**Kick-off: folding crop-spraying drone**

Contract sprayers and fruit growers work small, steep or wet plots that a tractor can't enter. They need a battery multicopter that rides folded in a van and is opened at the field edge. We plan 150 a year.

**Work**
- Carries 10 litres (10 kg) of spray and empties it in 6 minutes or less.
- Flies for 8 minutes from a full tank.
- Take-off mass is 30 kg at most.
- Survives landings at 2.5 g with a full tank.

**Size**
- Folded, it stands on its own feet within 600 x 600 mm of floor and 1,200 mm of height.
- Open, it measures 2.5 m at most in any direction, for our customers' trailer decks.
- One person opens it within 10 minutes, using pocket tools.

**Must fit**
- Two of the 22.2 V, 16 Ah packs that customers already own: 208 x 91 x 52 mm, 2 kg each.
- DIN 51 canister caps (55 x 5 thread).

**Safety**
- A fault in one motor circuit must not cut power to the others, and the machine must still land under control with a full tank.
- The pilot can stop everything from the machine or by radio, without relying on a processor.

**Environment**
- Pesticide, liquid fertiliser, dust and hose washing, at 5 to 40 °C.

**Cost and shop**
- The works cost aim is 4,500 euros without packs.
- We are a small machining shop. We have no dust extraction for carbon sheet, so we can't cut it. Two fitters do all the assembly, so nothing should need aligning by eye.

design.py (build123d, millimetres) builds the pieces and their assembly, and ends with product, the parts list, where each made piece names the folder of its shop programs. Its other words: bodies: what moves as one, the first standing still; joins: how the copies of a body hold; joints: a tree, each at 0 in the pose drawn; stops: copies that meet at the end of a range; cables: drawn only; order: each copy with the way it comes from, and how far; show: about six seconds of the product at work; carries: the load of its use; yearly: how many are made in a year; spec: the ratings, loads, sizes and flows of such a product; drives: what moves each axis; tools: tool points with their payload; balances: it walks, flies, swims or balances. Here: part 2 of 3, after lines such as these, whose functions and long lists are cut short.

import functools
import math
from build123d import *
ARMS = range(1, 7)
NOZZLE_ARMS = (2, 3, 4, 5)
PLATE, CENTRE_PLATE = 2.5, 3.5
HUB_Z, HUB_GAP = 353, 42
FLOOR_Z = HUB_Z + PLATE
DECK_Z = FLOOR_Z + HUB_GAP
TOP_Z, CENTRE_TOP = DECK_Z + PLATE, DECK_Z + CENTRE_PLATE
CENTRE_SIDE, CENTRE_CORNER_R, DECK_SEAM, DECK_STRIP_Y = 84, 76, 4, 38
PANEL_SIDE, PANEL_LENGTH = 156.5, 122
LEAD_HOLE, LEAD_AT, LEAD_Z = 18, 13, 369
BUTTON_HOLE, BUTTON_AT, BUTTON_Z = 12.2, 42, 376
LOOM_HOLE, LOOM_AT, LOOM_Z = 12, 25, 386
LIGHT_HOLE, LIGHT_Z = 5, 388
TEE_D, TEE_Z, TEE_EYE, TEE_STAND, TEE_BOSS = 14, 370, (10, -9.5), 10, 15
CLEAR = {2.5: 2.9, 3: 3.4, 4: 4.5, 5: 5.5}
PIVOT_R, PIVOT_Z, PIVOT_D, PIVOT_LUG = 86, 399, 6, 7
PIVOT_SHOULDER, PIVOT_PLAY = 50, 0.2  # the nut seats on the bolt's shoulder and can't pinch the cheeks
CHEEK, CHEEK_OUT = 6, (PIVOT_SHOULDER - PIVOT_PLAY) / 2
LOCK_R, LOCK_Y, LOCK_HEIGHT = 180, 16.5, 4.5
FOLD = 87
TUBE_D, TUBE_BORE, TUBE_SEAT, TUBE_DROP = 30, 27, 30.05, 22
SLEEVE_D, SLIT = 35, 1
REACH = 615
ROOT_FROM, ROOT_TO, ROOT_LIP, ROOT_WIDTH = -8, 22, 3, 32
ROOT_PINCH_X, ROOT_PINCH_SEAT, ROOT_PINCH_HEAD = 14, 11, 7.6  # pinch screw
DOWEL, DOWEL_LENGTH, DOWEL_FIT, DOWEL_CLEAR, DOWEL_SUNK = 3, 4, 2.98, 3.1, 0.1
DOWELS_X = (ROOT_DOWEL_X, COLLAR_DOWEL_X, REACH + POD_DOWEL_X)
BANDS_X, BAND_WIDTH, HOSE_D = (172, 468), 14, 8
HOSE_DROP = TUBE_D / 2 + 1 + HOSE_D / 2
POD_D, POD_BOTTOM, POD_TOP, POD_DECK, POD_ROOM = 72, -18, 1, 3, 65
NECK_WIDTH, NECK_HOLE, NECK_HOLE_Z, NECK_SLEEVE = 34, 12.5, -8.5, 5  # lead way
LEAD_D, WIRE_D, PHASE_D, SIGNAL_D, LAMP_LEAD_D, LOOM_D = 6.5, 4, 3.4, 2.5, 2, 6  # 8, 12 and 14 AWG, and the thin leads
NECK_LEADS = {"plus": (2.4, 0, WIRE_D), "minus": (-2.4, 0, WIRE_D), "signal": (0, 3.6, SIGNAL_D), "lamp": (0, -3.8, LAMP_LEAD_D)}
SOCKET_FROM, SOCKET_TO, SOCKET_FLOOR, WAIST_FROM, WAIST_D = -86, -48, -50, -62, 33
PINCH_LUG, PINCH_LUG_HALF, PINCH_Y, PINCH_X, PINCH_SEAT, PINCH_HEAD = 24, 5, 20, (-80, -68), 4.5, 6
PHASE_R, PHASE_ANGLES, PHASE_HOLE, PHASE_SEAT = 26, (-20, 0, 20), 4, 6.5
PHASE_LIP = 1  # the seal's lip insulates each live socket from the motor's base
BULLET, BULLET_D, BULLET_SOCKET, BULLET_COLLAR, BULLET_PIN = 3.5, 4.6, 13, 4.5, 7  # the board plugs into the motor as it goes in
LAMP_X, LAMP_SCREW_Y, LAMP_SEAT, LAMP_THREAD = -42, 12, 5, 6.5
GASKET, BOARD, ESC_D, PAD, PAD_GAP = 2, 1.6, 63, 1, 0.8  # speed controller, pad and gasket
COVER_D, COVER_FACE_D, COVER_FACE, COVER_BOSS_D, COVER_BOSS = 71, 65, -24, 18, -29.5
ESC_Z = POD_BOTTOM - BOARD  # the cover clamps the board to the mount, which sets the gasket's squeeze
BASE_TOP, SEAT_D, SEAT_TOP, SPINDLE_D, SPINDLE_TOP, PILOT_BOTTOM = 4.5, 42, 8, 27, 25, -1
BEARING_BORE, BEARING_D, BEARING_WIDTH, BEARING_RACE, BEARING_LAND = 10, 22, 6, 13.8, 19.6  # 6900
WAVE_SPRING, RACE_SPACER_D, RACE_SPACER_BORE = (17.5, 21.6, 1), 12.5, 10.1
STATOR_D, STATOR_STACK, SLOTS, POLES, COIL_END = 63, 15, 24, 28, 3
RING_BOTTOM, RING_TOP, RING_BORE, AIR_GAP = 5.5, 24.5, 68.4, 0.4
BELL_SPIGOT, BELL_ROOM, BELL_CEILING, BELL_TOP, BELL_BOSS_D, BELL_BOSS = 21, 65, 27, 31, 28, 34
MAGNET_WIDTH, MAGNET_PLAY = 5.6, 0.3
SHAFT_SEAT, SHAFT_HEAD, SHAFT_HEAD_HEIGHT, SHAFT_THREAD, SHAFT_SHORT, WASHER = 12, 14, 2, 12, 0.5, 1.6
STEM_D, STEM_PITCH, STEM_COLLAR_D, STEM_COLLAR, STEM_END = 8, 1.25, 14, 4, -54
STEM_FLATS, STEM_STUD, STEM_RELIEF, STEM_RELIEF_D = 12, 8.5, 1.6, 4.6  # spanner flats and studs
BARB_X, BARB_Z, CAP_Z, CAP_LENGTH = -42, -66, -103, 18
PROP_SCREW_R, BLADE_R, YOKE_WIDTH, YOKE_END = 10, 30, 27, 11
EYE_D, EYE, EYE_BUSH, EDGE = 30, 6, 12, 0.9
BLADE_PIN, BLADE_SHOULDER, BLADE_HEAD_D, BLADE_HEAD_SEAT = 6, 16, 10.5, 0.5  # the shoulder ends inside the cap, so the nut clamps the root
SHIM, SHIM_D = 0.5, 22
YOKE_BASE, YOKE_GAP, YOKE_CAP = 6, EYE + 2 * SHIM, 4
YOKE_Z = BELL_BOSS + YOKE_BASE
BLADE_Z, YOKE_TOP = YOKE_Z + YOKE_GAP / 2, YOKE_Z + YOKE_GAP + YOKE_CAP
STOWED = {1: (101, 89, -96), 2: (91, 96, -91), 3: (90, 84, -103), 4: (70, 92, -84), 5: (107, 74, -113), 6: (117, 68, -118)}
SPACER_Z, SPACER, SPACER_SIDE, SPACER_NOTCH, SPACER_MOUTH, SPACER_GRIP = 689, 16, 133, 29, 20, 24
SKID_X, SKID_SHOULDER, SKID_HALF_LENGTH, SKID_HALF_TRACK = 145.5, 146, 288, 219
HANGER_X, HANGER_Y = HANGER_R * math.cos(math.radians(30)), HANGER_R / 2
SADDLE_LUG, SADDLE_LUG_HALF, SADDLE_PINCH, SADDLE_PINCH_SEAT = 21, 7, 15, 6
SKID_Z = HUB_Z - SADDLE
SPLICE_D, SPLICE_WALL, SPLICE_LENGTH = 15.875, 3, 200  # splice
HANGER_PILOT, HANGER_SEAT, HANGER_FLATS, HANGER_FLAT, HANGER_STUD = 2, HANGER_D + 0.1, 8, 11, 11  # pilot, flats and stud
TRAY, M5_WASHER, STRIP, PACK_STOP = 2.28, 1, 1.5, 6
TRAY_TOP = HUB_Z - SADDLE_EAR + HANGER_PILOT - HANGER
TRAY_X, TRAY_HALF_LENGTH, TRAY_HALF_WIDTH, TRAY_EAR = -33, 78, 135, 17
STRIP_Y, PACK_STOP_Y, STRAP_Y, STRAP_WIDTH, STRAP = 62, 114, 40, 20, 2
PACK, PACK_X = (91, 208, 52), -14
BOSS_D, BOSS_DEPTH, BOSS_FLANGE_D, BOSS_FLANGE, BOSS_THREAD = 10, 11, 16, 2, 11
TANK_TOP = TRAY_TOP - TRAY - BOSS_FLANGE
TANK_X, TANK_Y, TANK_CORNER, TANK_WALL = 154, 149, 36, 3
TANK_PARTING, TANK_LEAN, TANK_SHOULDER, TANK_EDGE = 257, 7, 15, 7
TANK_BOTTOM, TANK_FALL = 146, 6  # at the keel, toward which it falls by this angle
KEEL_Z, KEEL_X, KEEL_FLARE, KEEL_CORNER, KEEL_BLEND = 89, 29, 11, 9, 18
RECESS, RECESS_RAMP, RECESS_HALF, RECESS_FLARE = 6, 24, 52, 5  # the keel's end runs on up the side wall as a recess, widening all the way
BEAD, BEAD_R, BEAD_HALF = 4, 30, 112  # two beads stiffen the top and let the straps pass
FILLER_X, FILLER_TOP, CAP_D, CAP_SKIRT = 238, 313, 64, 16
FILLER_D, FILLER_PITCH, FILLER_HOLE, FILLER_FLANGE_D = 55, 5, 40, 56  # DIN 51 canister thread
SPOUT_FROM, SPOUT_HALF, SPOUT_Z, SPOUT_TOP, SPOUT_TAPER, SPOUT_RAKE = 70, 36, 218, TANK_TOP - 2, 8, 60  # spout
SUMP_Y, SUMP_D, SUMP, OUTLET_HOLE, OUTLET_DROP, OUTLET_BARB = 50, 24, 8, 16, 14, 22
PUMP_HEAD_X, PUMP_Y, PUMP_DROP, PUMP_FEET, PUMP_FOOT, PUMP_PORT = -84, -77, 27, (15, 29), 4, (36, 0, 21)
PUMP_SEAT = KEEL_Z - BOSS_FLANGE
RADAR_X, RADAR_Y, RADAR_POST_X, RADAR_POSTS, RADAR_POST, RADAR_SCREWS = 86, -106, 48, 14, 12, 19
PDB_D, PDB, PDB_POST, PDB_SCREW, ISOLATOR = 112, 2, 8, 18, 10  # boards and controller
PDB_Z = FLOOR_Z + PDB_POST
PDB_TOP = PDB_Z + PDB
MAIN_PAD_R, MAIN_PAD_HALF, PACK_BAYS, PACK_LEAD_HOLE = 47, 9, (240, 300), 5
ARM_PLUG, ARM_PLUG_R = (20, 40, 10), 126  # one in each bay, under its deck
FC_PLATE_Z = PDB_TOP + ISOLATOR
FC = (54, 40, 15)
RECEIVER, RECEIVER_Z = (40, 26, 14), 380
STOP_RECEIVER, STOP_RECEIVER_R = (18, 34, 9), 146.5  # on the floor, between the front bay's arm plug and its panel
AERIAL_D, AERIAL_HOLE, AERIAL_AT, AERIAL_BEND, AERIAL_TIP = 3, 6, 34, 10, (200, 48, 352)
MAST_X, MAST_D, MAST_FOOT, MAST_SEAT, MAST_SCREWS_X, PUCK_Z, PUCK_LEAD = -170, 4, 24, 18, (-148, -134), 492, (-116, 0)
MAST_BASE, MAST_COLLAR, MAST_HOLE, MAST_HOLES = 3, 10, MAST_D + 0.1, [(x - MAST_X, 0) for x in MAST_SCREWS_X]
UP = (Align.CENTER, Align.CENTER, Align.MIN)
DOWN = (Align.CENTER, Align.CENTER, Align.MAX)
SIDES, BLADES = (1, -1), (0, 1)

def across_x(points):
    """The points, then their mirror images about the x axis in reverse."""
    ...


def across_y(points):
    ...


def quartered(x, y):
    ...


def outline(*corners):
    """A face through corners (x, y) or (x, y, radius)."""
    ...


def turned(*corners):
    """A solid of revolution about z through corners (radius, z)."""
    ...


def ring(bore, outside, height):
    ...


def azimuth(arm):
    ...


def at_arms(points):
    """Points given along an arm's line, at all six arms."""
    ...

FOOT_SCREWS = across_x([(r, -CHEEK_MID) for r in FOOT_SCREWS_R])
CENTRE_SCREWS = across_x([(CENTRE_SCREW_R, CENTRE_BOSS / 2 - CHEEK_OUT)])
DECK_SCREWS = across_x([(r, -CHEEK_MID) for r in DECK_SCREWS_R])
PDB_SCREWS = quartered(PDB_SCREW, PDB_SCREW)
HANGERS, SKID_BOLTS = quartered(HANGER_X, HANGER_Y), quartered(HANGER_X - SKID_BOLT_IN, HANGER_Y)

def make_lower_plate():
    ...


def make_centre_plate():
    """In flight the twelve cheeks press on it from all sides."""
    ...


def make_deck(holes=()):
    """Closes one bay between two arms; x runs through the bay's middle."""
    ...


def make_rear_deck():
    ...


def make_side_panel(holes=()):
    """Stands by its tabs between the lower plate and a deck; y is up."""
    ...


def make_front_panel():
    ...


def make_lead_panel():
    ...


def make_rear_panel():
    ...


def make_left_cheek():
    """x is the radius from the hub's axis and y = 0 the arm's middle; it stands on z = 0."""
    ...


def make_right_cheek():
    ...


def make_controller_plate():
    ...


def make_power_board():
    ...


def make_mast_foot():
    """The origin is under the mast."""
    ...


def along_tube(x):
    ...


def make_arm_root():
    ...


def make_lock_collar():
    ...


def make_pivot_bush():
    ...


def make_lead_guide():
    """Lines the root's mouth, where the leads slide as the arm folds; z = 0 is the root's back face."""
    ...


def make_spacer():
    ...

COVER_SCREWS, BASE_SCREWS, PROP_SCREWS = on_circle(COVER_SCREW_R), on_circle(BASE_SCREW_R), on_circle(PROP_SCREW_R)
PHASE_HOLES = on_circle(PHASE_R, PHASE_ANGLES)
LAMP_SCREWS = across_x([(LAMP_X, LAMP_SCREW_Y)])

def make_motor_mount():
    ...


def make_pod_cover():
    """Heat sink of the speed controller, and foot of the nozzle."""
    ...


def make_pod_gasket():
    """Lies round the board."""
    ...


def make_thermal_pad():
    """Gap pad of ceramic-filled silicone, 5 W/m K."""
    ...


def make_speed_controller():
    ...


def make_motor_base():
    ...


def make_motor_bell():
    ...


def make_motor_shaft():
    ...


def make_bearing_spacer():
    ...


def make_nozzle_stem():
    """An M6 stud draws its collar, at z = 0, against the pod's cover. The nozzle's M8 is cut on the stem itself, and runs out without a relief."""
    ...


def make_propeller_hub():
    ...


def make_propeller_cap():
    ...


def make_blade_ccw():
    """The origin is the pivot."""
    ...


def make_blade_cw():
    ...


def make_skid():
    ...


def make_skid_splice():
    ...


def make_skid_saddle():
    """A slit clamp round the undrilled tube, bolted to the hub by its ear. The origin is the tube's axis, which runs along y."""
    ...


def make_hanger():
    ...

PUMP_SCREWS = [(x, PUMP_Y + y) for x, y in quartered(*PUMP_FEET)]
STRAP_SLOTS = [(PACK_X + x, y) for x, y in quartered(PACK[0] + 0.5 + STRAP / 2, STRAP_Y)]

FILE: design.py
def make_battery_tray():
    rear, front, tip, bed = TRAY_X - TRAY_HALF_LENGTH, TRAY_X + TRAY_HALF_LENGTH, HANGER_X + 14, PACK_X + PACK[0] + 12
    outer, inner = -HANGER_Y - TRAY_EAR, -HANGER_Y + TRAY_EAR
    with BuildPart() as tray:
        with BuildSketch():
            add(outline(*across_x([(rear - 10, inner + 20, 10), (-tip, inner, 10), (-tip, outer, 10), (rear - 10, outer, 10), (rear, -TRAY_HALF_WIDTH, 10), (front, -TRAY_HALF_WIDTH, 10),
                                   (front + 12, -PACK[1] / 2, 10), (bed, -PACK[1] / 2, 10), (tip, outer, 10), (tip, inner, 10), (bed, inner, 20)])))
            with Locations(*HANGERS):
                Circle(CLEAR[5] / 2, mode=Mode.SUBTRACT)
            with Locations(*STRAP_SLOTS):
                SlotOverall(STRAP_WIDTH + 5, 4, rotation=90, mode=Mode.SUBTRACT)
            with Locations((PACK_X, 0)), GridLocations(26, 0, 6, 1):
                SlotOverall(74, 14, rotation=90, mode=Mode.SUBTRACT)
        extrude(amount=TRAY)
    return tray.part


def rise(run, angle):
    return run * math.tan(math.radians(angle))


def tank_plan(z):
    """The tank from above at a height, with the recess in each side."""
    below = TANK_PARTING - z
    inset = rise(below, TANK_LEAN) if below > 0 else TANK_SHOULDER * below / (TANK_PARTING - TANK_TOP)
    half = RECESS_HALF - rise(max(below, 0), RECESS_FLARE)
    quarter = [(half, RECESS + inset - TANK_Y, 10 + inset), (half + RECESS_RAMP, inset - TANK_Y, 40 - inset), (TANK_X - inset, inset - TANK_Y, TANK_CORNER - inset)]
    return outline(*across_y(across_x(quarter)))


def tank_side():
    """The tank from the side: the keel flares up into a bottom that rises toward both ends."""
    flare, end = KEEL_X + rise(TANK_BOTTOM - KEEL_Z, KEEL_FLARE), TANK_X + 10
    return outline(*across_y([(KEEL_X, KEEL_Z, KEEL_CORNER), (flare, TANK_BOTTOM, KEEL_BLEND), (end, TANK_BOTTOM + rise(end - flare, TANK_FALL)), (end, TANK_TOP + 10)]))


def tier(*levels):
    """A solid lofted straight through levels (z, outline, radius of its edge)."""
    solid = Solid.make_loft([(Pos(Z=z) * face).outer_wire() for z, face, _ in levels], ruled=True)
    for z, _, radius in levels:
        if radius:
            solid = solid.fillet(radius, [e for e in solid.edges() if all(abs((e @ t).Z - z) < 1e-3 for t in (0, 0.5, 1))])
    return solid


def tank_body():
    """The walls lean in without a step, down to the keel's foot."""
    with BuildPart() as body:
        add(tier(*((z, tank_plan(z), radius) for z, radius in ((KEEL_Z - 10, 0), (TANK_PARTING, 9), (TANK_TOP, 8)))))
        with BuildSketch(Plane.XZ):
            add(tank_side())
        extrude(amount=2 * TANK_Y, both=True, mode=Mode.INTERSECT)
        underside = Shell([face for face in body.faces() if abs(face.normal_at().Y) < 1e-6 and face.bounding_box().max.Z < TANK_PARTING - 20])
        fillet([edge for edge in underside.edges() if len([f for f in underside.faces() if edge in f.edges()]) == 1], TANK_EDGE)
    return body.part


@functools.cache
def tank_tiers():
    """Body, spout and sump."""
    def spout(inset, back=0):
        half = SPOUT_HALF - inset
        return outline(*across_x([(SPOUT_FROM + inset, -half, half - 4), (FILLER_X + half - back, -half, half - 4)]))

    return [tank_body(), tier((SPOUT_Z, spout(SPOUT_TAPER, SPOUT_RAKE), 7), (TANK_PARTING - 1, spout(0), 9), (SPOUT_TOP, spout(2), 6)),
            Pos(0, SUMP_Y, KEEL_Z - SUMP) * turned((0, 0), (SUMP_D / 2, 0, 4), (SUMP_D / 2 + SUMP + 4, SUMP + 4), (SUMP_D / 2 + SUMP + 4, 3 * SUMP), (0, 3 * SUMP))]


def tank_form(wall=0):
    """The moulded shape, or with wall the room inside it."""
    with BuildPart() as form:
        for solid in tank_tiers():
            add(offset(solid, -wall, mode=Mode.PRIVATE) if wall else solid)
        bead = BEAD_R + wall
        with Locations(*(Pos(0, side * STRAP_Y, TANK_TOP + BEAD_R - BEAD) * Rot(Y=90) for side in SIDES)):
            add(turned((0, -BEAD_HALF - bead), (bead, -BEAD_HALF - bead, bead - 0.5), (bead, BEAD_HALF + bead, bead - 0.5), (0, BEAD_HALF + bead)), mode=Mode.SUBTRACT)
    return form.part


BOSS_SEATS = [*(Pos(x, y, TANK_TOP) for x, y in HANGERS), *(Pos(x, y, KEEL_Z) * Rot(X=180) for x, y in PUMP_SCREWS)]
OUTLET = Pos(0, SUMP_Y, KEEL_Z - SUMP) * Rot(X=180)
TANK_HOLES = [*((seat, BOSS_D) for seat in BOSS_SEATS), (OUTLET, OUTLET_HOLE), (Pos(FILLER_X, 0, SPOUT_TOP), FILLER_HOLE)]


def make_tank():
    with BuildPart() as tank:
        add(tank_form())
        add(tank_form(TANK_WALL), mode=Mode.SUBTRACT)
        for place, d in TANK_HOLES:
            with Locations(place):
                Cylinder(d / 2, 4 * TANK_WALL, mode=Mode.SUBTRACT)
    return tank.part


RADAR_POST_HOLES = [(RADAR_POST_X, RADAR_Y + y) for y in (-RADAR_POSTS, RADAR_POSTS)]
RADAR_HOLES = [(RADAR_X + x, RADAR_Y) for x in (-RADAR_SCREWS, RADAR_SCREWS)]


def make_pump_plate():
    """Lies between keel and pump, and carries the radar."""
    side, front, near, far = KEEL_X - 5, RADAR_POST_X + 6, RADAR_Y - RADAR_POSTS - 6, PUMP_Y + PUMP_FEET[1] + 9
    with BuildPart() as plate:
        with BuildSketch():
            add(outline((-side, near, 5), (front, near, 4), (front, RADAR_Y + RADAR_POSTS + 8, 4), (side, far - 20, 10), (side, far, 5), (-side, far, 5)))
            for d, places in ((5, PUMP_SCREWS), (3, RADAR_POST_HOLES)):
                with Locations(*places):
                    Circle(CLEAR[d] / 2, mode=Mode.SUBTRACT)
        extrude(amount=PLATE)
    return plate.part


def make_radar_plate():
    with BuildPart() as plate:
        with BuildSketch():
            with Locations((RADAR_X - 8, RADAR_Y)):
                RectangleRounded(72, 50, 4)
            with Locations(*RADAR_POST_HOLES, *RADAR_HOLES):
                Circle(CLEAR[3] / 2, mode=Mode.SUBTRACT)
            with Locations((RADAR_X + 10, RADAR_Y)):
                SlotOverall(32, 4, rotation=90, mode=Mode.SUBTRACT)
        extrude(amount=PLATE)
    return plate.part


# ======================================== Bought parts ========================================
KEY = {2.5: 2, 3: 2.5, 4: 3, 5: 4, 6: 5}


def socketed(body, top, key, depth):
    with BuildPart() as screw:
        add(body)
        with BuildSketch(Plane.XY.offset(top)):
            RegularPolygon(key / 2, 6, major_radius=False)
        extrude(amount=-depth, mode=Mode.SUBTRACT)
    return screw.part


def shank(d, length):
    return [(0, -length), (0.39 * d, -length), (d / 2, 0.11 * d - length)]


def make_cap_screw(d, length):  # ISO 4762
    head = {3: 5.5, 4: 7}[d] / 2
    return socketed(turned(*shank(d, length), (d / 2, 0), (head, 0), (head, 0.9 * d), (0.9 * head, d), (0, d)), d, KEY[d], 0.55 * d)


def make_button_screw(d, length):  # ISO 7380
    head, height = {2.5: 4.7, 3: 5.7, 4: 7.6, 5: 9.5, 6: 10.5}[d] / 2, 0.55 * d
    return socketed(turned(*shank(d, length), (d / 2, 0), (head, 0), (head, 0.15 * height), (0.8 * head, 0.58 * height), (0.45 * head, height), (0, height)), height, 0.62 * d, 0.35 * d)


def make_sunk_screw(d, length):  # ISO 10642
    return socketed(turned(*shank(d, length), (d / 2, -0.62 * d), (1.12 * d, 0), (0, 0)), 0, 0.62 * d, 0.42 * d)


def make_shoulder_screw(shoulder, thread, head):  # 6 mm shoulder, M5
    return socketed(turned(*shank(5, shoulder + thread), (2.5, -shoulder), (2.985, -shoulder), (2.985, 0), (5, 0), (5, head - 0.4), (4.6, head), (0, head)), head, 3, 0.6 * head)


def make_set_screw(d, length):  # ISO 4026
    return socketed(turned(*shank(d, length), (d / 2, 0), (0, 0)), 0, d / 2, 0.4 * d)


def make_dowel():  # ISO 2338
    pin = DOWEL / 2
    return turned((0, 0), (pin - 0.3, 0), (pin, 0.3), (pin, DOWEL_LENGTH - 0.3), (pin - 0.3, DOWEL_LENGTH), (0, DOWEL_LENGTH))


def make_hexagon(flats, bore, height):
    with BuildPart() as part:
        with BuildSketch():
            RegularPolygon(flats / 2, 6, major_radius=False)
            Circle(bore / 2, mode=Mode.SUBTRACT)
        extrude(amount=height)
    return part.part


def make_locknut(d):  # ISO 10511
    flats, body, height = {3: (5.5, 2.4, 4), 5: (8, 4.7, 6.2)}[d]
    with BuildPart() as nut:
        add(make_hexagon(flats, d, body))
        add(turned((d / 2, body), (0.47 * flats, body), (0.4 * flats, height), (d / 2, height)))
    return nut.part


def make_block(size, radius, edge=1.0):
    with BuildPart() as block:
        with BuildSketch():
            RectangleRounded(size[0], size[1], radius)
        extrude(amount=size[2])
        if edge:
            fillet(block.edges().group_by(Axis.Z)[-1], edge)
    return block.part


def make_arm_tube():
    """Its three holes are drilled in one jig: they place and clock root, collar and pod."""
    with BuildPart() as tube:
        with BuildSketch(along_tube(ROOT_FROM + ROOT_LIP)):
            Circle(TUBE_D / 2)
            Circle(TUBE_BORE / 2, mode=Mode.SUBTRACT)
        extrude(amount=REACH + SOCKET_FLOOR - ROOT_FROM - ROOT_LIP)
        with Locations(*((x, 0, -TUBE_DROP) for x in DOWELS_X)):
            Cylinder(DOWEL_CLEAR / 2, TUBE_D, align=DOWN, mode=Mode.SUBTRACT)
    return tube.part


def make_lead_sleeve():
    """Drawn free; it closes on each lead as it is pushed into the pod's neck."""
    with BuildPart() as insert:
        with BuildSketch(Plane.YZ):
            Circle(NECK_HOLE / 2 + 0.4)
            for y, z, d in NECK_LEADS.values():
                with Locations((y, z)):
                    Circle(d / 2, mode=Mode.SUBTRACT)
        extrude(amount=NECK_SLEEVE)
    return insert.part


def make_phase_seal():
    """Grips the socket, and with its lip the lead above it. Drawn free; z = 0 is the underside of the pod's deck."""
    bore, lead, seat, lip = BULLET_D / 2 - 0.1, PHASE_D / 2 - 0.1, PHASE_SEAT / 2 + 0.1, POD_DECK - PHASE_LIP
    return turned((bore, -1), (seat - 0.5, -1), (seat, 0), (seat, POD_DECK), (lead, POD_DECK), (lead, lip), (bore, lip))


def make_phase_socket():
    """Hangs from z = 0, where its seal's lip backs it."""
    pin, end = BULLET / 2, -BULLET_SOCKET
    return turned((0, 0), (BULLET_D / 2, 0), (BULLET_D / 2, end), (pin + 0.3, end), (pin, end + 0.5), (pin, end + BULLET_PIN), (0, end + BULLET_PIN))


def make_phase_pin():
    pin, top = BULLET / 2, BULLET_COLLAR + BULLET_PIN
    return turned((0, -BOARD), (pin - 0.05, -BOARD), (pin - 0.05, 0), (BULLET_D / 2, 0), (BULLET_D / 2, BULLET_COLLAR), (pin, BULLET_COLLAR), (pin, top, 1.5), (0, top))


def make_tank_boss():
    """z = 0 is the tank's outer face, to which its flange is welded."""
    body, flange, floor = BOSS_D / 2, BOSS_FLANGE_D / 2, BOSS_FLANGE - BOSS_THREAD
    return turned((2.5, BOSS_FLANGE), (flange, BOSS_FLANGE), (flange, 0), (body, 0), (body, 1 - BOSS_DEPTH), (body - 1, -BOSS_DEPTH), (0, -BOSS_DEPTH), (0, floor), (2.5, floor))


def make_stator():
    with BuildPart() as stator:
        with BuildSketch(Plane.XY.offset(SEAT_TOP)):
            Circle(STATOR_D / 2)
            Circle(STATOR_D / 2 - 1.2, mode=Mode.SUBTRACT)
            with PolarLocations(STATOR_D / 2, SLOTS, 180 / SLOTS):
                Rectangle(4, 1.8, mode=Mode.SUBTRACT)
            Circle(SEAT_D / 2)
            with PolarLocations(PHASE_R - 0.2, SLOTS):
                Rectangle(10, 2.6)
            Circle(SPINDLE_D / 2, mode=Mode.SUBTRACT)
        extrude(amount=STATOR_STACK)
        with BuildSketch(Plane.YZ.offset(SEAT_D / 2 + 1)) as coil:
            with Locations((0, SEAT_TOP + STATOR_STACK / 2)):
                SlotOverall(STATOR_STACK + 2 * COIL_END, 5.2, rotation=90)
        winding = extrude(coil.sketch, amount=7.5, mode=Mode.PRIVATE)
        with PolarLocations(0, SLOTS):
            add(winding)
    return stator.part


def make_magnet_ring():
    with BuildPart() as rotor:
        with Locations((0, 0, RING_BOTTOM)):
            add(ring(RING_BORE, POD_D, RING_TOP - RING_BOTTOM))
        with BuildSketch(Plane.XY.offset(SEAT_TOP)):
            with PolarLocations(STATOR_D / 2 + AIR_GAP, POLES):
                Rectangle(3, MAGNET_WIDTH, align=(Align.MIN, Align.CENTER))
        extrude(amount=STATOR_STACK)
    return rotor.part


def make_arm_lamp():
    with BuildPart() as lamp:
        add(make_block((11, NECK_WIDTH, 7), 4, 2))
        with Locations((0, LAMP_SCREW_Y, 7), (0, -LAMP_SCREW_Y, 7)):
            CounterBoreHole(CLEAR[2.5] / 2, 2.6, 7 - LAMP_SEAT)
    return lamp.part


def make_nozzle_body():
    """With hose barb and anti-drip valve; in the pod's frame."""
    with BuildPart() as body:
        add(turned((0, STEM_END), (11, STEM_END), (11, STEM_END - 3), (8.5, STEM_END - 4), (8.5, CAP_Z - 10), (0, CAP_Z - 10)))
        with Locations(Pos(Z=BARB_Z - 1) * Rot(Y=-90)):
            add(turned((0, -15), (4.5, -15), (4.5, 31), (5.2, 31), (5.2, -BARB_X), (0, -BARB_X)))
        with Locations(Pos(Z=BARB_Z - 8) * Rot(Y=-128)):
            add(turned((0, 0), (7, 0), (7, 19), (12, 19), (12, 33, 1.5), (7, 33), (7, 41, 1.5), (0, 41)))
        with Locations((0, 0, STEM_END)):
            Cylinder(STEM_D / 2, STEM_STUD + 1, align=DOWN, mode=Mode.SUBTRACT)
    return body.part


def make_nozzle_cap():
    with BuildPart() as cap:
        add(turned((8.5, 0), (12, 0), (12, -11), (10, -CAP_LENGTH, 2), (5, -CAP_LENGTH), (5, -12), (8.5, -12)))
        with PolarLocations(13, 2, 90):
            with Locations((0, 0, -6)):
                Box(7, 3.5, 12)
        with PolarLocations(12, 6):
            Cylinder(1.2, 10, align=DOWN)
    return cap.part


def make_nozzle_tip():
    """Its fan lies along y. Each tip is turned in its cap until the fan stands across the flight path."""
    with BuildPart() as tip:
        add(turned((0, -10), (7.5, -10), (7.5, -12), (4.95, -12), (4.95, -23, 2.5), (0, -23)))
        with Locations((0, 0, -23)):
            Box(1, 12, 4, mode=Mode.SUBTRACT)
    return tip.part


def make_hose_band():
    with BuildPart() as band:
        with BuildSketch(Plane.YZ):
            Circle(TUBE_D / 2 + 1)
            with Locations((0, -HOSE_DROP)):
                Circle(HOSE_D / 2 + 1.3)
                Circle(HOSE_D / 2 + 0.1, mode=Mode.SUBTRACT)
            Circle(TUBE_D / 2, mode=Mode.SUBTRACT)
        extrude(amount=BAND_WIDTH)
    return band.part


def make_tee():
    """Push-fit tee: the run lies along x, the branch points to -y."""
    port = [(0, 0), (TEE_D / 2 - 1, 0), (TEE_D / 2 - 1, 9), (TEE_D / 2, 10), (TEE_D / 2, 19), (5, 19), (5, 20.5), (TEE_D / 2 - 0.5, 20.5), (TEE_D / 2 - 0.5, 22), (0, 22)]
    with BuildPart() as tee:
        with Locations(Rot(Y=90), Rot(Y=-90)):
            add(turned(*port))
        with Locations(Pos(Y=-1) * Rot(X=90)):
            add(turned(*((r * 0.95, z) for r, z in port)))
        with Locations((*TEE_EYE, -TEE_STAND)):
            Cylinder(4, TEE_BOSS, align=UP)
            Hole(CLEAR[3] / 2)
    return tee.part


def make_grommet(hole, bore):
    return turned((bore / 2, -1.5), (hole / 2 + 1, -1.5), (hole / 2 + 1, 0), (hole / 2, 0), (hole / 2, PLATE), (hole / 2 + 1, PLATE), (hole / 2 + 1, PLATE + 1.5), (bore / 2, PLATE + 1.5))


def make_isolator():
    return turned((0, -6), (1.5, -6), (1.5, 0), (4, 0), (4, 2), (3.2, ISOLATOR / 2), (4, ISOLATOR - 2), (4, ISOLATOR), (1.5, ISOLATOR), (1.5, ISOLATOR - 5), (0, ISOLATOR - 5))


def make_puck():
    return turned((MAST_D / 2 + 0.03, 0), (5, 0), (5, 7), (22, 8), (28, 12, 1.5), (21, 19, 12), (0, 20), (0, 7), (MAST_D / 2 + 0.03, 7))


def make_strap():
    width, height = 2 * PACK[0] + 1, TRAY + STRIP + PACK[2]
    with BuildPart() as strap:
        with BuildSketch(Plane.XZ):
            with Locations((0, height / 2)):
                RectangleRounded(width + 2 * STRAP, height + 2 * STRAP, STRAP + 0.5)
                RectangleRounded(width, height, 0.5, mode=Mode.SUBTRACT)
        extrude(amount=STRAP_WIDTH / 2, both=True)
    return strap.part


def make_pack():
    with BuildPart() as pack:
        Box(*PACK, align=UP)
        fillet(pack.edges().filter_by(Axis.Y), 3)
    return pack.part


def make_filler_neck():
    """z = 0 is its rim."""
    foot, spigot, rim, flange = SPOUT_TOP - FILLER_TOP, FILLER_HOLE / 2, FILLER_D / 2, FILLER_FLANGE_D / 2
    return turned((spigot - 2, foot - 5), (spigot, foot - 5), (spigot, foot), (flange, foot), (flange, foot + 3), (rim - 3, foot + 4), (rim - 3, -CAP_SKIRT - 4), (rim, -CAP_SKIRT - 2), (rim, 0, 1),
                  (rim - 6, 0), (rim - 6, foot + 7), (spigot - 2, foot + 3))


def make_filler_cap():
    """z = 0 is the neck's rim."""
    rim = CAP_D / 2 - 1.5
    with BuildPart() as cap:
        add(turned((FILLER_D / 2, -CAP_SKIRT), (rim, -CAP_SKIRT), (rim, 4.5, 2.5), (8, 4.5), (7, 7), (0.75, 7), (0.75, 1.6), (FILLER_D / 2, 1.6)))
        with Locations((0, 0, -CAP_SKIRT)), PolarLocations(rim - 0.5, 12):
            Cylinder(2, CAP_SKIRT + 1, align=UP)
    return cap.part


def make_outlet_bush():
    """Drawn free: the strainer squeezes its wall by a fifth, and its lip catches behind the tank's wall."""
    seat, lip = OUTLET_HOLE / 2 + 0.4, -TANK_WALL - 0.5
    return turned((5.3, -6), (seat - 0.6, -6), (seat + 0.6, lip), (seat, lip), (seat, 0), (10, 0), (10, 1.5), (5.3, 1.5))


def make_outlet():
    """An elbow; its screen lies at the bottom of the sump."""
    with BuildPart() as outlet:
        add(turned((0, -6), (5.5, -6), (5.5, 1.5), (10, 1.5), (10, 4.5), (6.5, 4.5), (6.5, OUTLET_DROP + 6.5, 2), (0, OUTLET_DROP + 6.5)))
        with Locations(Pos(Z=OUTLET_DROP) * Rot(Y=-90)):
            Cylinder(5.5, OUTLET_BARB, align=UP)
            Cylinder(4, OUTLET_BARB, align=UP, mode=Mode.SUBTRACT)
        with Locations((0, 0, OUTLET_DROP + 4.5)):
            Cylinder(4.2, 2 * OUTLET_DROP, align=DOWN, mode=Mode.SUBTRACT)
    return outlet.part


def make_pump():
    """Along z from the head's end; it hangs from its foot, which lies toward -y."""
    with BuildPart() as pump:
        add(turned((0, 0), (14, 0), (17, 6), (22, 6), (22, 36), (24, 38), (24, 123, 3), (0, 123)))
        with Locations((0, 0, 8)):
            add(make_block((48, 48, 26), 9, 0))
            with Locations(*quartered(18, 18)):
                Cylinder(3, 3, align=DOWN)
        for turn, d in ((-90, 13.5), (90, 9.5)):
            with Locations(Pos(Z=PUMP_PORT[2]) * Rot(Y=turn)):
                Cylinder(d / 2, PUMP_PORT[0], align=UP)
        with Locations(Pos(0, -PUMP_DROP, -PUMP_HEAD_X) * Rot(X=-90)):
            add(make_block((2 * PUMP_FEET[1] + 14, 2 * PUMP_FEET[0] + 14, PUMP_FOOT), 5, 0))
            Box(26, 40, 8, align=UP)
            with Locations(*quartered(*PUMP_FEET[::-1])):
                Cylinder(CLEAR[5] / 2, PUMP_FOOT, align=UP, mode=Mode.SUBTRACT)
        add(make_pump_rotor(0.05), mode=Mode.SUBTRACT)
    return pump.part


def make_pump_rotor(play=0.0):
    return turned((0, 30 - play), (3 + play, 30 - play), (3 + play, 55 - play), (12 + play, 55 - play), (12 + play, 100 + play), (3 + play, 100 + play), (3 + play, 123), (0, 123))


def make_radar():
    """Hangs from z = 0."""
    with BuildPart() as radar:
        with Locations(Rot(X=180)):
            add(make_block((58, 48, 16), 5, 2))
        with Locations((RADAR_SCREWS, 0), (-RADAR_SCREWS, 0)):
            Cylinder(1.5, 7, align=DOWN, mode=Mode.SUBTRACT)
    return radar.part


# ============================================ Places ============================================
def rim(arm):
    return Rot(Z=azimuth(arm))


def arm_at(arm):
    return rim(arm) * Pos(PIVOT_R, 0, PIVOT_Z) * Rot(Y=-FOLD)


def pod_at(arm):
    return arm_at(arm) * Pos(REACH, 0, -TUBE_DROP)


def rotor_at(arm):
    return pod_at(arm) * Rot(Z=STOWED[arm][0])


def pin_at(arm, blade):
    return rotor_at(arm) * Rot(Z=180 * blade) * Pos(BLADE_R, 0, 0)


def blade_at(arm, blade):
    return pin_at(arm, blade) * Pos(Z=BLADE_Z) * Rot(Z=STOWED[arm][1 + blade])


def lock_at(arm, side):
    return rim(arm) * Pos(LOCK_R, side * LOCK_Y, FLOOR_Z + LOCK_HEIGHT) * Rot(Y=90)


def bay_at(arm):
    """The bay to the left of an arm, where its plug lies."""
    return Rot(Z=azimuth(arm) + 30)


def panel_at(bay, x=0, z=FLOOR_Z, out=0):
    """On the inner face of a bay's panel, with z pointing outward."""
    return Rot(Z=bay) * Plane(origin=(PANEL_SIDE + out, x, z), x_dir=(0, 1, 0), z_dir=(1, 0, 0)).location


def aimed(start, way):
    return Plane(origin=start, z_dir=way).location


FLIP = Rot(X=180)
PUMP_Z = PUMP_SEAT - PLATE - PUMP_DROP
PUMP = Plane(origin=(PUMP_HEAD_X, PUMP_Y, PUMP_Z), x_dir=(0, -1, 0), z_dir=(1, 0, 0)).location
LOOM_PLUG, LOOM_PLUG_LENGTH = aimed((-132, -32, 122), (0.7, -0.6, -0.25)), 30
PACKS = [Pos(PACK_X + side * (PACK[0] + 1) / 2, 0, TRAY_TOP + STRIP) for side in (-1, 1)]
REAR_TEE = panel_at(180, 0, TEE_Z, PLATE + TEE_STAND)
SIDE_TEE = panel_at(180, 0, 334, -36.5)
MAIN_TEE = Plane(origin=(-171, 0, 292), x_dir=(0, 0, 1), z_dir=(0, -1, 0)).location
FLOW_METER = aimed((-165, -118, 196), (0, 0.9, 0.42))
COUPLING, COUPLING_LENGTH = aimed((-85, -160, 83), (-0.65, 0, 0.76)), 46
SADDLES = [Pos(x, y, SKID_Z) * Rot(Z=0 if x > 0 else 180) for x, y in quartered(SKID_X, HANGER_Y)]
PLUG_LENGTH = 40
RED_PLUGS = [aimed((-78, -203, 329), (0.55, -0.15, -0.82)), aimed((86, -202, 323), (0.52, -0.1, -0.85))]
BLACK_PLUGS = [aimed((-62, -190, 327), (0.75, -0.05, -0.66)), aimed((103, -191, 322), (0.6, -0.05, -0.8))]

if __name__ == "__main__":
    m3x6, m3x8, m3x12, m3x25, m4x8, m5x16, m5x25, m6x10, m25x10 = (make_button_screw(*size) for size in ((3, 6), (3, 8), (3, 12), (3, 25), (4, 8), (5, 16), (5, 25), (6, 10), (2.5, 10)))
    cap3x10, cap3x22, cap4x16, cap4x25 = (make_cap_screw(*size) for size in ((3, 10), (3, 22), (4, 16), (4, 25)))
    sunk3x6, sunk3x12 = make_sunk_screw(3, 6), make_sunk_screw(3, 12)
    nut3, nut5, thin_nut8, blank, stud, dowel = make_locknut(3), make_locknut(5), make_hexagon(13, 8, 4), make_set_screw(6, 6), make_set_screw(5, 25), make_dowel()
    left_cheek, right_cheek, deck, panel, lead_panel = make_left_cheek(), make_right_cheek(), make_deck(), make_side_panel(), make_lead_panel()
    root, collar, bush, guide, band = make_arm_root(), make_lock_collar(), make_pivot_bush(), make_lead_guide(), make_hose_band()
    tube, pivot_bolt = make_arm_tube(), make_shoulder_screw(PIVOT_SHOULDER, 9.5, 3)
    mount, cover, gasket, pad, esc, lamp = make_motor_mount(), make_pod_cover(), make_pod_gasket(), make_thermal_pad(), make_speed_controller(), make_arm_lamp()
    lead_sleeve, phase_seal, phase_socket, phase_pin = make_lead_sleeve(), make_phase_seal(), make_phase_socket(), make_phase_pin()
    base, stator, magnets, bell, shaft = make_motor_base(), make_stator(), make_magnet_ring(), make_motor_bell(), make_motor_shaft()
    inner_ring, outer_ring = ring(BEARING_BORE, BEARING_RACE, BEARING_WIDTH), ring(BEARING_RACE + 0.5, BEARING_D, BEARING_WIDTH)
    race_spacer, wave_spring = make_bearing_spacer(), ring(*WAVE_SPRING)
    yoke, yoke_cap, blade_ccw, blade_cw = make_propeller_hub(), make_propeller_cap(), make_blade_ccw(), make_blade_cw()
    blade_bush, blade_screw, shim = ring(BLADE_PIN + 0.02, EYE_BUSH, EYE), make_shoulder_screw(BLADE_SHOULDER, 9.5, 3), ring(6.2, SHIM_D, SHIM)
    washer6, washer5 = ring(6.4, 12, WASHER), ring(5.3, 10, M5_WASHER)
    stem, nozzle, nozzle_cap, nozzle_tip = make_nozzle_stem(), make_nozzle_body(), make_nozzle_cap(), make_nozzle_tip()
    skid, splice, saddle, hanger, boss = make_skid(), make_skid_splice(), make_skid_saddle(), make_hanger(), make_tank_boss()
    pack, strap, tee = make_pack(), make_strap(), make_tee()
    strip, pack_stop, deck_strip = make_block((170, 18, STRIP), 1, 0), make_block((130, 18, PACK_STOP), 1), make_block((100, 14, STRIP), 1, 0)
    post, radar_post, isolator, socket = make_hexagon(5.5, 3, PDB_POST), make_hexagon(5.5, 3, RADAR_POST), make_isolator(), make_block(ARM_PLUG, 2)
    button, button_nut = turned((0, -17), (6, -17), (6, 0), (7.5, 0), (7.5, 1.5), (5, 4, 3), (0, 4)), make_hexagon(14, 12, 2.5)
    lead_grommet, small_grommet, aerial_grommet = make_grommet(LEAD_HOLE, 14.5), make_grommet(LOOM_HOLE, 9.5), make_grommet(AERIAL_HOLE, AERIAL_D)
    plug = turned((0, 0), (4.2, 0), (7.4, 10), (7.4, 32), (5.4, 34), (4.2, PLUG_LENGTH), (0, PLUG_LENGTH))  # in its boot
    bearings_z = (PILOT_BOTTOM, SPINDLE_TOP - BEARING_WIDTH)

    assembly = Compound(children=[
        Pos(Z=HUB_Z) * make_lower_plate(),  # Lower plate-1
        *[rim(a) * Pos(Z=FLOOR_Z) * left_cheek for a in ARMS],  # Left cheek
        *[rim(a) * Pos(Z=FLOOR_Z) * right_cheek for a in ARMS],  # Right cheek

        *[Pos(x, y, HUB_Z) * FLIP * m3x8 for x, y in at_arms(FOOT_SCREWS)],  # Foot screw
        Pos(Z=DECK_Z) * make_centre_plate(),  # Centre plate-1
        *[Pos(x, y, CENTRE_TOP) * m4x8 for x, y in at_arms(CENTRE_SCREWS)],  # Centre screw
        *[Pos(0, side * DECK_STRIP_Y, CENTRE_TOP) * deck_strip for side in SIDES],  # Deck strip
        *[Rot(Z=bay) * Pos(Z=DECK_Z) * deck for bay in (0, 60, 120, 240, 300)],  # Deck
        Rot(Z=180) * Pos(Z=DECK_Z) * make_rear_deck(),  # Rear deck-1
        *[Pos(x, y, TOP_Z) * m3x8 for x, y in at_arms(DECK_SCREWS)],  # Deck screw
        panel_at(0) * make_front_panel(),  # Front panel-1
        *[panel_at(bay) * panel for bay in (60, 120)],  # Side panel
        panel_at(PACK_BAYS[0]) * lead_panel,  # Lead panel-1
        panel_at(PACK_BAYS[1], out=PLATE) * Rot(Y=180) * lead_panel,  # Lead panel-2
        panel_at(180) * make_rear_panel(),  # Rear panel-1
        *[panel_at(bay, x, LEAD_Z) * lead_grommet for bay, x in zip(PACK_BAYS, (LEAD_AT, -LEAD_AT))],  # Lead grommet
        panel_at(180, -LOOM_AT, LOOM_Z) * small_grommet,  # Grommet-1
        Pos(*PUCK_LEAD, DECK_Z) * small_grommet,  # Grommet-2
        panel_at(180, BUTTON_AT, BUTTON_Z, PLATE) * button,  # Button-1
        panel_at(180, -BUTTON_AT, BUTTON_Z, PLATE) * button,  # Stop button-1
        *[panel_at(180, side * BUTTON_AT, BUTTON_Z) * FLIP * button_nut for side in SIDES],  # Button nut
        panel_at(180, 0, LIGHT_Z, PLATE) * make_block((32, 18, 9), 3),  # Status light-1
        *[Pos(x, y, FLOOR_Z) * post for x, y in PDB_SCREWS],  # Board post
        *[Pos(x, y, HUB_Z) * FLIP * m3x6 for x, y in PDB_SCREWS],  # Post screw
        Pos(Z=PDB_Z) * make_power_board(),  # Power board-1
        *[bay_at(a) * Pos(ARM_PLUG_R, 0, FLOOR_Z) * socket for a in ARMS],  # Arm socket
        *[Pos(x, y, PDB_TOP) * isolator for x, y in PDB_SCREWS],  # Isolator
        Pos(Z=FC_PLATE_Z) * make_controller_plate(),  # Controller plate-1
        *[Pos(x, y, FC_PLATE_Z + PLATE - 0.04) * sunk3x6 for x, y in PDB_SCREWS],  # Isolator screw
        Pos(Z=FC_PLATE_Z + PLATE) * make_block(FC, 3),  # Flight controller-1
        panel_at(0, 0, RECEIVER_Z) * FLIP * make_block(RECEIVER, 2),  # Receiver-1
        Pos(STOP_RECEIVER_R, 0, FLOOR_Z) * make_block(STOP_RECEIVER, 2),  # Stop receiver-1
        *[panel_at(0, side * AERIAL_AT, RECEIVER_Z) * aerial_grommet for side in SIDES],  # Aerial grommet
        Pos(MAST_X, 0, TOP_Z) * make_mast_foot(),  # Mast foot-1
        *[Pos(x, 0, TOP_Z + MAST_BASE) * m3x12 for x in MAST_SCREWS_X],  # Mast screw
        *[Pos(x, 0, DECK_Z) * FLIP * nut3 for x in MAST_SCREWS_X],  # Mast nut
        Pos(MAST_X, 0, TOP_Z + MAST_FOOT - MAST_SEAT) * Cylinder(MAST_D / 2, PUCK_Z + 7 - TOP_Z - MAST_FOOT + MAST_SEAT, align=UP),  # Mast-1
        Pos(MAST_X, 0, PUCK_Z) * make_puck(),  # Satellite receiver-1

        *[arm_at(a) * root for a in ARMS],  # Arm root
        *[arm_at(a) * Pos(Y=side * ROOT_WIDTH / 2) * Rot(X=-90 * side) * bush for a in ARMS for side in SIDES],  # Pivot bush
        *[arm_at(a) * Pos(ROOT_PINCH_X, ROOT_PINCH_SEAT, 0) * Rot(X=-90) * cap4x25 for a in ARMS],  # Root screw
        *[rim(a) * Pos(PIVOT_R, CHEEK_OUT, PIVOT_Z) * Rot(X=-90) * pivot_bolt for a in ARMS],  # Pivot bolt
        *[rim(a) * Pos(PIVOT_R, CHEEK_OUT - PIVOT_SHOULDER, PIVOT_Z) * Rot(X=90) * nut5 for a in ARMS],  # Pivot nut
        *[arm_at(a) * tube for a in ARMS],  # Arm tube
        *[arm_at(a) * Pos(x, 0, DOWEL_SUNK - TUBE_DROP - SLEEVE_D / 2) * dowel for a in ARMS for x in DOWELS_X],  # Arm dowel
        *[arm_at(a) * along_tube(ROOT_FROM).location * FLIP * guide for a in ARMS],  # Lead guide
        *[arm_at(a) * collar for a in ARMS],  # Lock collar
        *[lock_at(a, side) * cap4x16 for a in ARMS for side in SIDES],  # Lock screw
        *[arm_at(a) * Pos(x, 0, -TUBE_DROP) * band for a in NOZZLE_ARMS for x in BANDS_X],  # Hose band
        Pos(Z=SPACER_Z) * make_spacer(),  # Spacer-1

        *[pod_at(a) * mount for a in ARMS],  # Motor mount
        *[pod_at(a) * Pos(x, 0, NECK_HOLE_Z) * lead_sleeve for a in ARMS for x in (SOCKET_FLOOR, -POD_ROOM / 2 - NECK_SLEEVE)],  # Lead sleeve
        *[pod_at(a) * Pos(x, PINCH_Y, PINCH_SEAT) * cap3x10 for a in ARMS for x in PINCH_X],  # Mount screw
        *[pod_at(a) * Pos(Z=POD_BOTTOM - (GASKET + BOARD) / 2) * gasket for a in ARMS],  # Pod gasket
        *[pod_at(a) * Pos(Z=ESC_Z) * esc for a in ARMS],  # Speed controller
        *[pod_at(a) * Pos(x, y, POD_BOTTOM) * phase_pin for a in ARMS for x, y in PHASE_HOLES],  # Phase pin
        *[pod_at(a) * Pos(x, y, POD_TOP - PHASE_LIP) * phase_socket for a in ARMS for x, y in PHASE_HOLES],  # Phase socket
        *[pod_at(a) * Pos(x, y, POD_TOP - POD_DECK) * phase_seal for a in ARMS for x, y in PHASE_HOLES],  # Phase seal
        *[pod_at(a) * Pos(Z=ESC_Z - (PAD + PAD_GAP) / 2) * pad for a in ARMS],  # Thermal pad
        *[pod_at(a) * cover for a in ARMS],  # Pod cover
        *[pod_at(a) * Pos(x, y, COVER_FACE + 0.04) * FLIP * sunk3x12 for a in ARMS for x, y in COVER_SCREWS],  # Cover screw
        *[pod_at(a) * Pos(LAMP_X, 0, POD_BOTTOM) * FLIP * lamp for a in ARMS],  # Arm lamp
        *[pod_at(a) * Pos(x, y, POD_BOTTOM - LAMP_SEAT) * FLIP * m25x10 for a in ARMS for x, y in LAMP_SCREWS],  # Lamp screw
        *[pod_at(a) * base for a in ARMS],  # Motor base
        *[pod_at(a) * Pos(x, y, POD_TOP - POD_DECK) * FLIP * m4x8 for a in ARMS for x, y in BASE_SCREWS],  # Base screw
        *[pod_at(a) * stator for a in ARMS],  # Stator
        *[pod_at(a) * Pos(Z=z) * outer_ring for a in ARMS for z in bearings_z],  # Bearing outer ring
        *[pod_at(a) * Pos(Z=z) * inner_ring for a in ARMS for z in bearings_z],  # Bearing inner ring
        *[pod_at(a) * Pos(Z=PILOT_BOTTOM + BEARING_WIDTH) * race_spacer for a in ARMS],  # Bearing spacer
        *[pod_at(a) * Pos(Z=bearings_z[1] - WAVE_SPRING[2]) * wave_spring for a in ARMS],  # Wave spring
        *[rotor_at(a) * magnets for a in ARMS],  # Magnet ring
        *[rotor_at(a) * bell for a in ARMS],  # Motor bell
        *[rotor_at(a) * shaft for a in ARMS],  # Motor shaft
        *[rotor_at(a) * Pos(Z=PILOT_BOTTOM - WASHER) * washer6 for a in ARMS],  # Thrust washer
        *[rotor_at(a) * Pos(Z=PILOT_BOTTOM - WASHER) * FLIP * m6x10 for a in ARMS],  # Shaft screw
        *[rotor_at(a) * Pos(Z=BELL_BOSS) * yoke for a in ARMS],  # Propeller hub
        *[rotor_at(a) * Pos(Z=YOKE_Z + YOKE_GAP) * yoke_cap for a in ARMS],  # Propeller cap
        *[rotor_at(a) * Pos(x, y, YOKE_TOP) * cap3x22 for a in ARMS for x, y in PROP_SCREWS],  # Propeller screw
        *[blade_at(a, b) * blade_ccw for a in ARMS[0::2] for b in BLADES],  # Blade CCW
        *[blade_at(a, b) * blade_cw for a in ARMS[1::2] for b in BLADES],  # Blade CW
        *[blade_at(a, b) * Pos(Z=-EYE / 2) * blade_bush for a in ARMS for b in BLADES],  # Blade bush
        *[pin_at(a, b) * Pos(Z=z) * shim for a in ARMS for b in BLADES for z in (YOKE_Z, BLADE_Z + EYE / 2)],  # Blade shim
        *[pin_at(a, b) * Pos(Z=BELL_BOSS + BLADE_HEAD_SEAT) * FLIP * blade_screw for a in ARMS for b in BLADES],  # Blade screw
        *[pin_at(a, b) * Pos(Z=YOKE_TOP) * washer5 for a in ARMS for b in BLADES],  # Blade washer
        *[pin_at(a, b) * Pos(Z=YOKE_TOP + M5_WASHER) * nut5 for a in ARMS for b in BLADES],  # Blade nut
        *[pod_at(a) * Pos(Z=COVER_BOSS) * stem for a in NOZZLE_ARMS],  # Nozzle stem
        *[pod_at(a) * Pos(Z=STEM_END) * thin_nut8 for a in NOZZLE_ARMS],  # Nozzle nut
        *[pod_at(a) * nozzle for a in NOZZLE_ARMS],  # Nozzle body
        *[pod_at(a) * Pos(Z=CAP_Z) * nozzle_cap for a in NOZZLE_ARMS],  # Nozzle cap
        *[pod_at(a) * Pos(Z=CAP_Z) * Rot(Z=-azimuth(a)) * nozzle_tip for a in NOZZLE_ARMS],  # Nozzle tip
        *[pod_at(a) * Pos(Z=COVER_BOSS) * FLIP * blank for a in ARMS if a not in NOZZLE_ARMS],  # Blanking screw

        *[Rot(Z=turn) * skid for turn in (0, 180)],  # Skid
        *[Pos(side * SKID_X, SPLICE_LENGTH / 2, SKID_Z) * Rot(X=90) * splice for side in SIDES],  # Skid splice
        *[place * saddle for place in SADDLES],  # Skid saddle
        *[place * Pos(SADDLE_PINCH_SEAT, 0, -SADDLE_PINCH) * Rot(Y=90) * cap4x16 for place in SADDLES],  # Saddle screw
        *[Pos(x, y, FLOOR_Z) * washer5 for x, y in SKID_BOLTS + HANGERS],  # Floor washer
        *[Pos(x, y, FLOOR_Z + M5_WASHER) * m5x16 for x, y in SKID_BOLTS],  # Skid bolt
        *[Pos(x, y, FLOOR_Z + M5_WASHER) * m5x25 for x, y in HANGERS],  # Hanger bolt
        *[Pos(x, y, TRAY_TOP) * hanger for x, y in HANGERS],  # Hanger
        *[Pos(x, y, TRAY_TOP - HANGER_STUD) * FLIP * stud for x, y in HANGERS],  # Hanger stud
        Pos(Z=TRAY_TOP - TRAY) * make_battery_tray(),  # Battery tray-1
        *[Pos(PACK_X, side * STRIP_Y, TRAY_TOP) * strip for side in SIDES],  # Grip strip
        *[Pos(TRAY_X, side * PACK_STOP_Y, TRAY_TOP) * pack_stop for side in SIDES],  # Pack stop
        *[place * pack for place in PACKS],  # Battery pack
        *[Pos(PACK_X, side * STRAP_Y, TRAY_TOP - TRAY) * strap for side in SIDES],  # Battery strap
        *[place * plug for place in RED_PLUGS],  # Red plug
        *[place * plug for place in BLACK_PLUGS],  # Black plug
        Pos() * make_tank(),  # Tank-1
        *[place * boss for place in BOSS_SEATS],  # Tank boss
        Pos(FILLER_X, 0, FILLER_TOP) * make_filler_neck(),  # Filler neck-1
        Pos(FILLER_X, 0, FILLER_TOP) * make_filler_cap(),  # Filler cap-1
        Pos(FILLER_X, 0, FILLER_TOP - 0.2) * ring(FILLER_HOLE + 2, FILLER_D + 0.2, 2),  # Cap gasket-1
        OUTLET * make_outlet_bush(),  # Outlet bush-1
        OUTLET * make_outlet(),  # Outlet strainer-1
        Pos(Z=PUMP_SEAT - PLATE) * make_pump_plate(),  # Pump plate-1
        PUMP * make_pump(),  # Pump-1
        PUMP * make_pump_rotor(),  # Pump rotor-1
        *[Pos(x, y, PUMP_SEAT - PLATE - PUMP_FOOT) * FLIP * m5x16 for x, y in PUMP_SCREWS],  # Pump screw
        LOOM_PLUG * make_block((18, 14, LOOM_PLUG_LENGTH), 4, 2),  # Pump plug-1
        *[Pos(x, y, PUMP_SEAT) * radar_post for x, y in RADAR_POST_HOLES],  # Radar post
        *[Pos(x, y, PUMP_SEAT - PLATE) * FLIP * m3x6 for x, y in RADAR_POST_HOLES],  # Radar foot screw
        Pos(Z=PUMP_SEAT + RADAR_POST) * make_radar_plate(),  # Radar plate-1
        *[Pos(x, y, PUMP_SEAT + RADAR_POST + PLATE) * m3x8 for x, y in RADAR_POST_HOLES + RADAR_HOLES],  # Radar screw
        Pos(RADAR_X, RADAR_Y, PUMP_SEAT + RADAR_POST) * make_radar(),  # Radar-1
        FLOW_METER * turned((0, 0), (6.5, 0), (6.5, 12), (5, 13), (5, 16), (8, 17), (8, 30), (6, 31), (6, 36), (0, 36)),  # Flow meter-1
        COUPLING * turned((0, 0), (5, 0), (6.5, 3), (6.5, 17), (5.5, 18), (5.5, 28), (6.5, 29), (6.5, COUPLING_LENGTH - 3), (5, COUPLING_LENGTH), (0, COUPLING_LENGTH)),  # Hose coupling-1
        REAR_TEE * tee,  # Rear tee-1
        *[place * tee for place in (SIDE_TEE, MAIN_TEE)],  # Hose tee
        REAR_TEE * Pos(*TEE_EYE, TEE_BOSS - TEE_STAND) * m3x25,  # Tee screw-1
        panel_at(180, TEE_EYE[0], TEE_Z + TEE_EYE[1]) * FLIP * nut3,  # Tee nut-1
    ])


# ============================================ Product ============================================
def point(place, x=0.0, y=0.0, z=0.0):
    return [round(v, 3) for v in (place * Pos(x, y, z)).position]


def way(place, x=0.0, y=0.0, z=0.0):
    return [round(v, 6) for v in ((place * Pos(x, y, z)).position - place.position).normalized()]


def copies(piece, count, first=1):
    return [f"{piece}-{k}" for k in range(first, first + count)]


def of(piece, arm, each=1):
    """The copies of a piece that belong to one arm."""
    return copies(piece, each, (arm - 1) * each + 1)


def spraying(piece, arm, each=1):
    return of(piece, NOZZLE_ARMS.index(arm) + 1, each) if arm in NOZZLE_ARMS else []


def blank_of(arm):
    return [] if arm in NOZZLE_ARMS else [f"Blanking screw-{[a for a in ARMS if a not in NOZZLE_ARMS].index(arm) + 1}"]


def blades_of(arm):
    return of("Blade CCW" if arm % 2 else "Blade CW", (arm + 1) // 2, 2)


def thread(male, d, pitch, start, end, at=(0, 0)):
    return {"male": male, "d": d, "pitch": pitch, "from": [*at, start], "to": [*at, end]}


def made(name, material, finish, **more):
    return {name: {"folder": name.lower().replace(" ", "_"), "material": material, "finish": finish, **more}}


def bought(name, what, finish=None, material=None, grams=None, **more):
    return {name: {key: value for key, value in {"bought": what, "finish": finish, "material": material, "grams": grams, **more}.items() if value is not None}}


LAMINATE, ALUMINIUM = "phenolic laminate", "aluminium 6061-T6"
CHEEKS = ("Left cheek", "Right cheek")
CARBON, BLACK, ORANGE, BLACK_PLASTIC = "#26272b plastic", "#1a1a1c anodised aluminium", "#e08418 anodised aluminium", "#161616 plastic"
MOTOR = "frameless outrunner motor 6215, 24 slots, 28 magnets, 180 rpm/V, 44.4 V, 28 A, 57 A peak"
PUMP_UNIT = "diaphragm pump with brushless motor and driver, 44 V 60 W, 5 L/min, 3.5 bar, IP67"
BRIGHT = ("Foot screw", "Centre screw", "Deck screw", "Mast screw", "Pivot nut", "Lock screw", "Hanger stud", "Pump screw", "Radar screw", "Tee screw", "Arm dowel", "Nozzle nut")
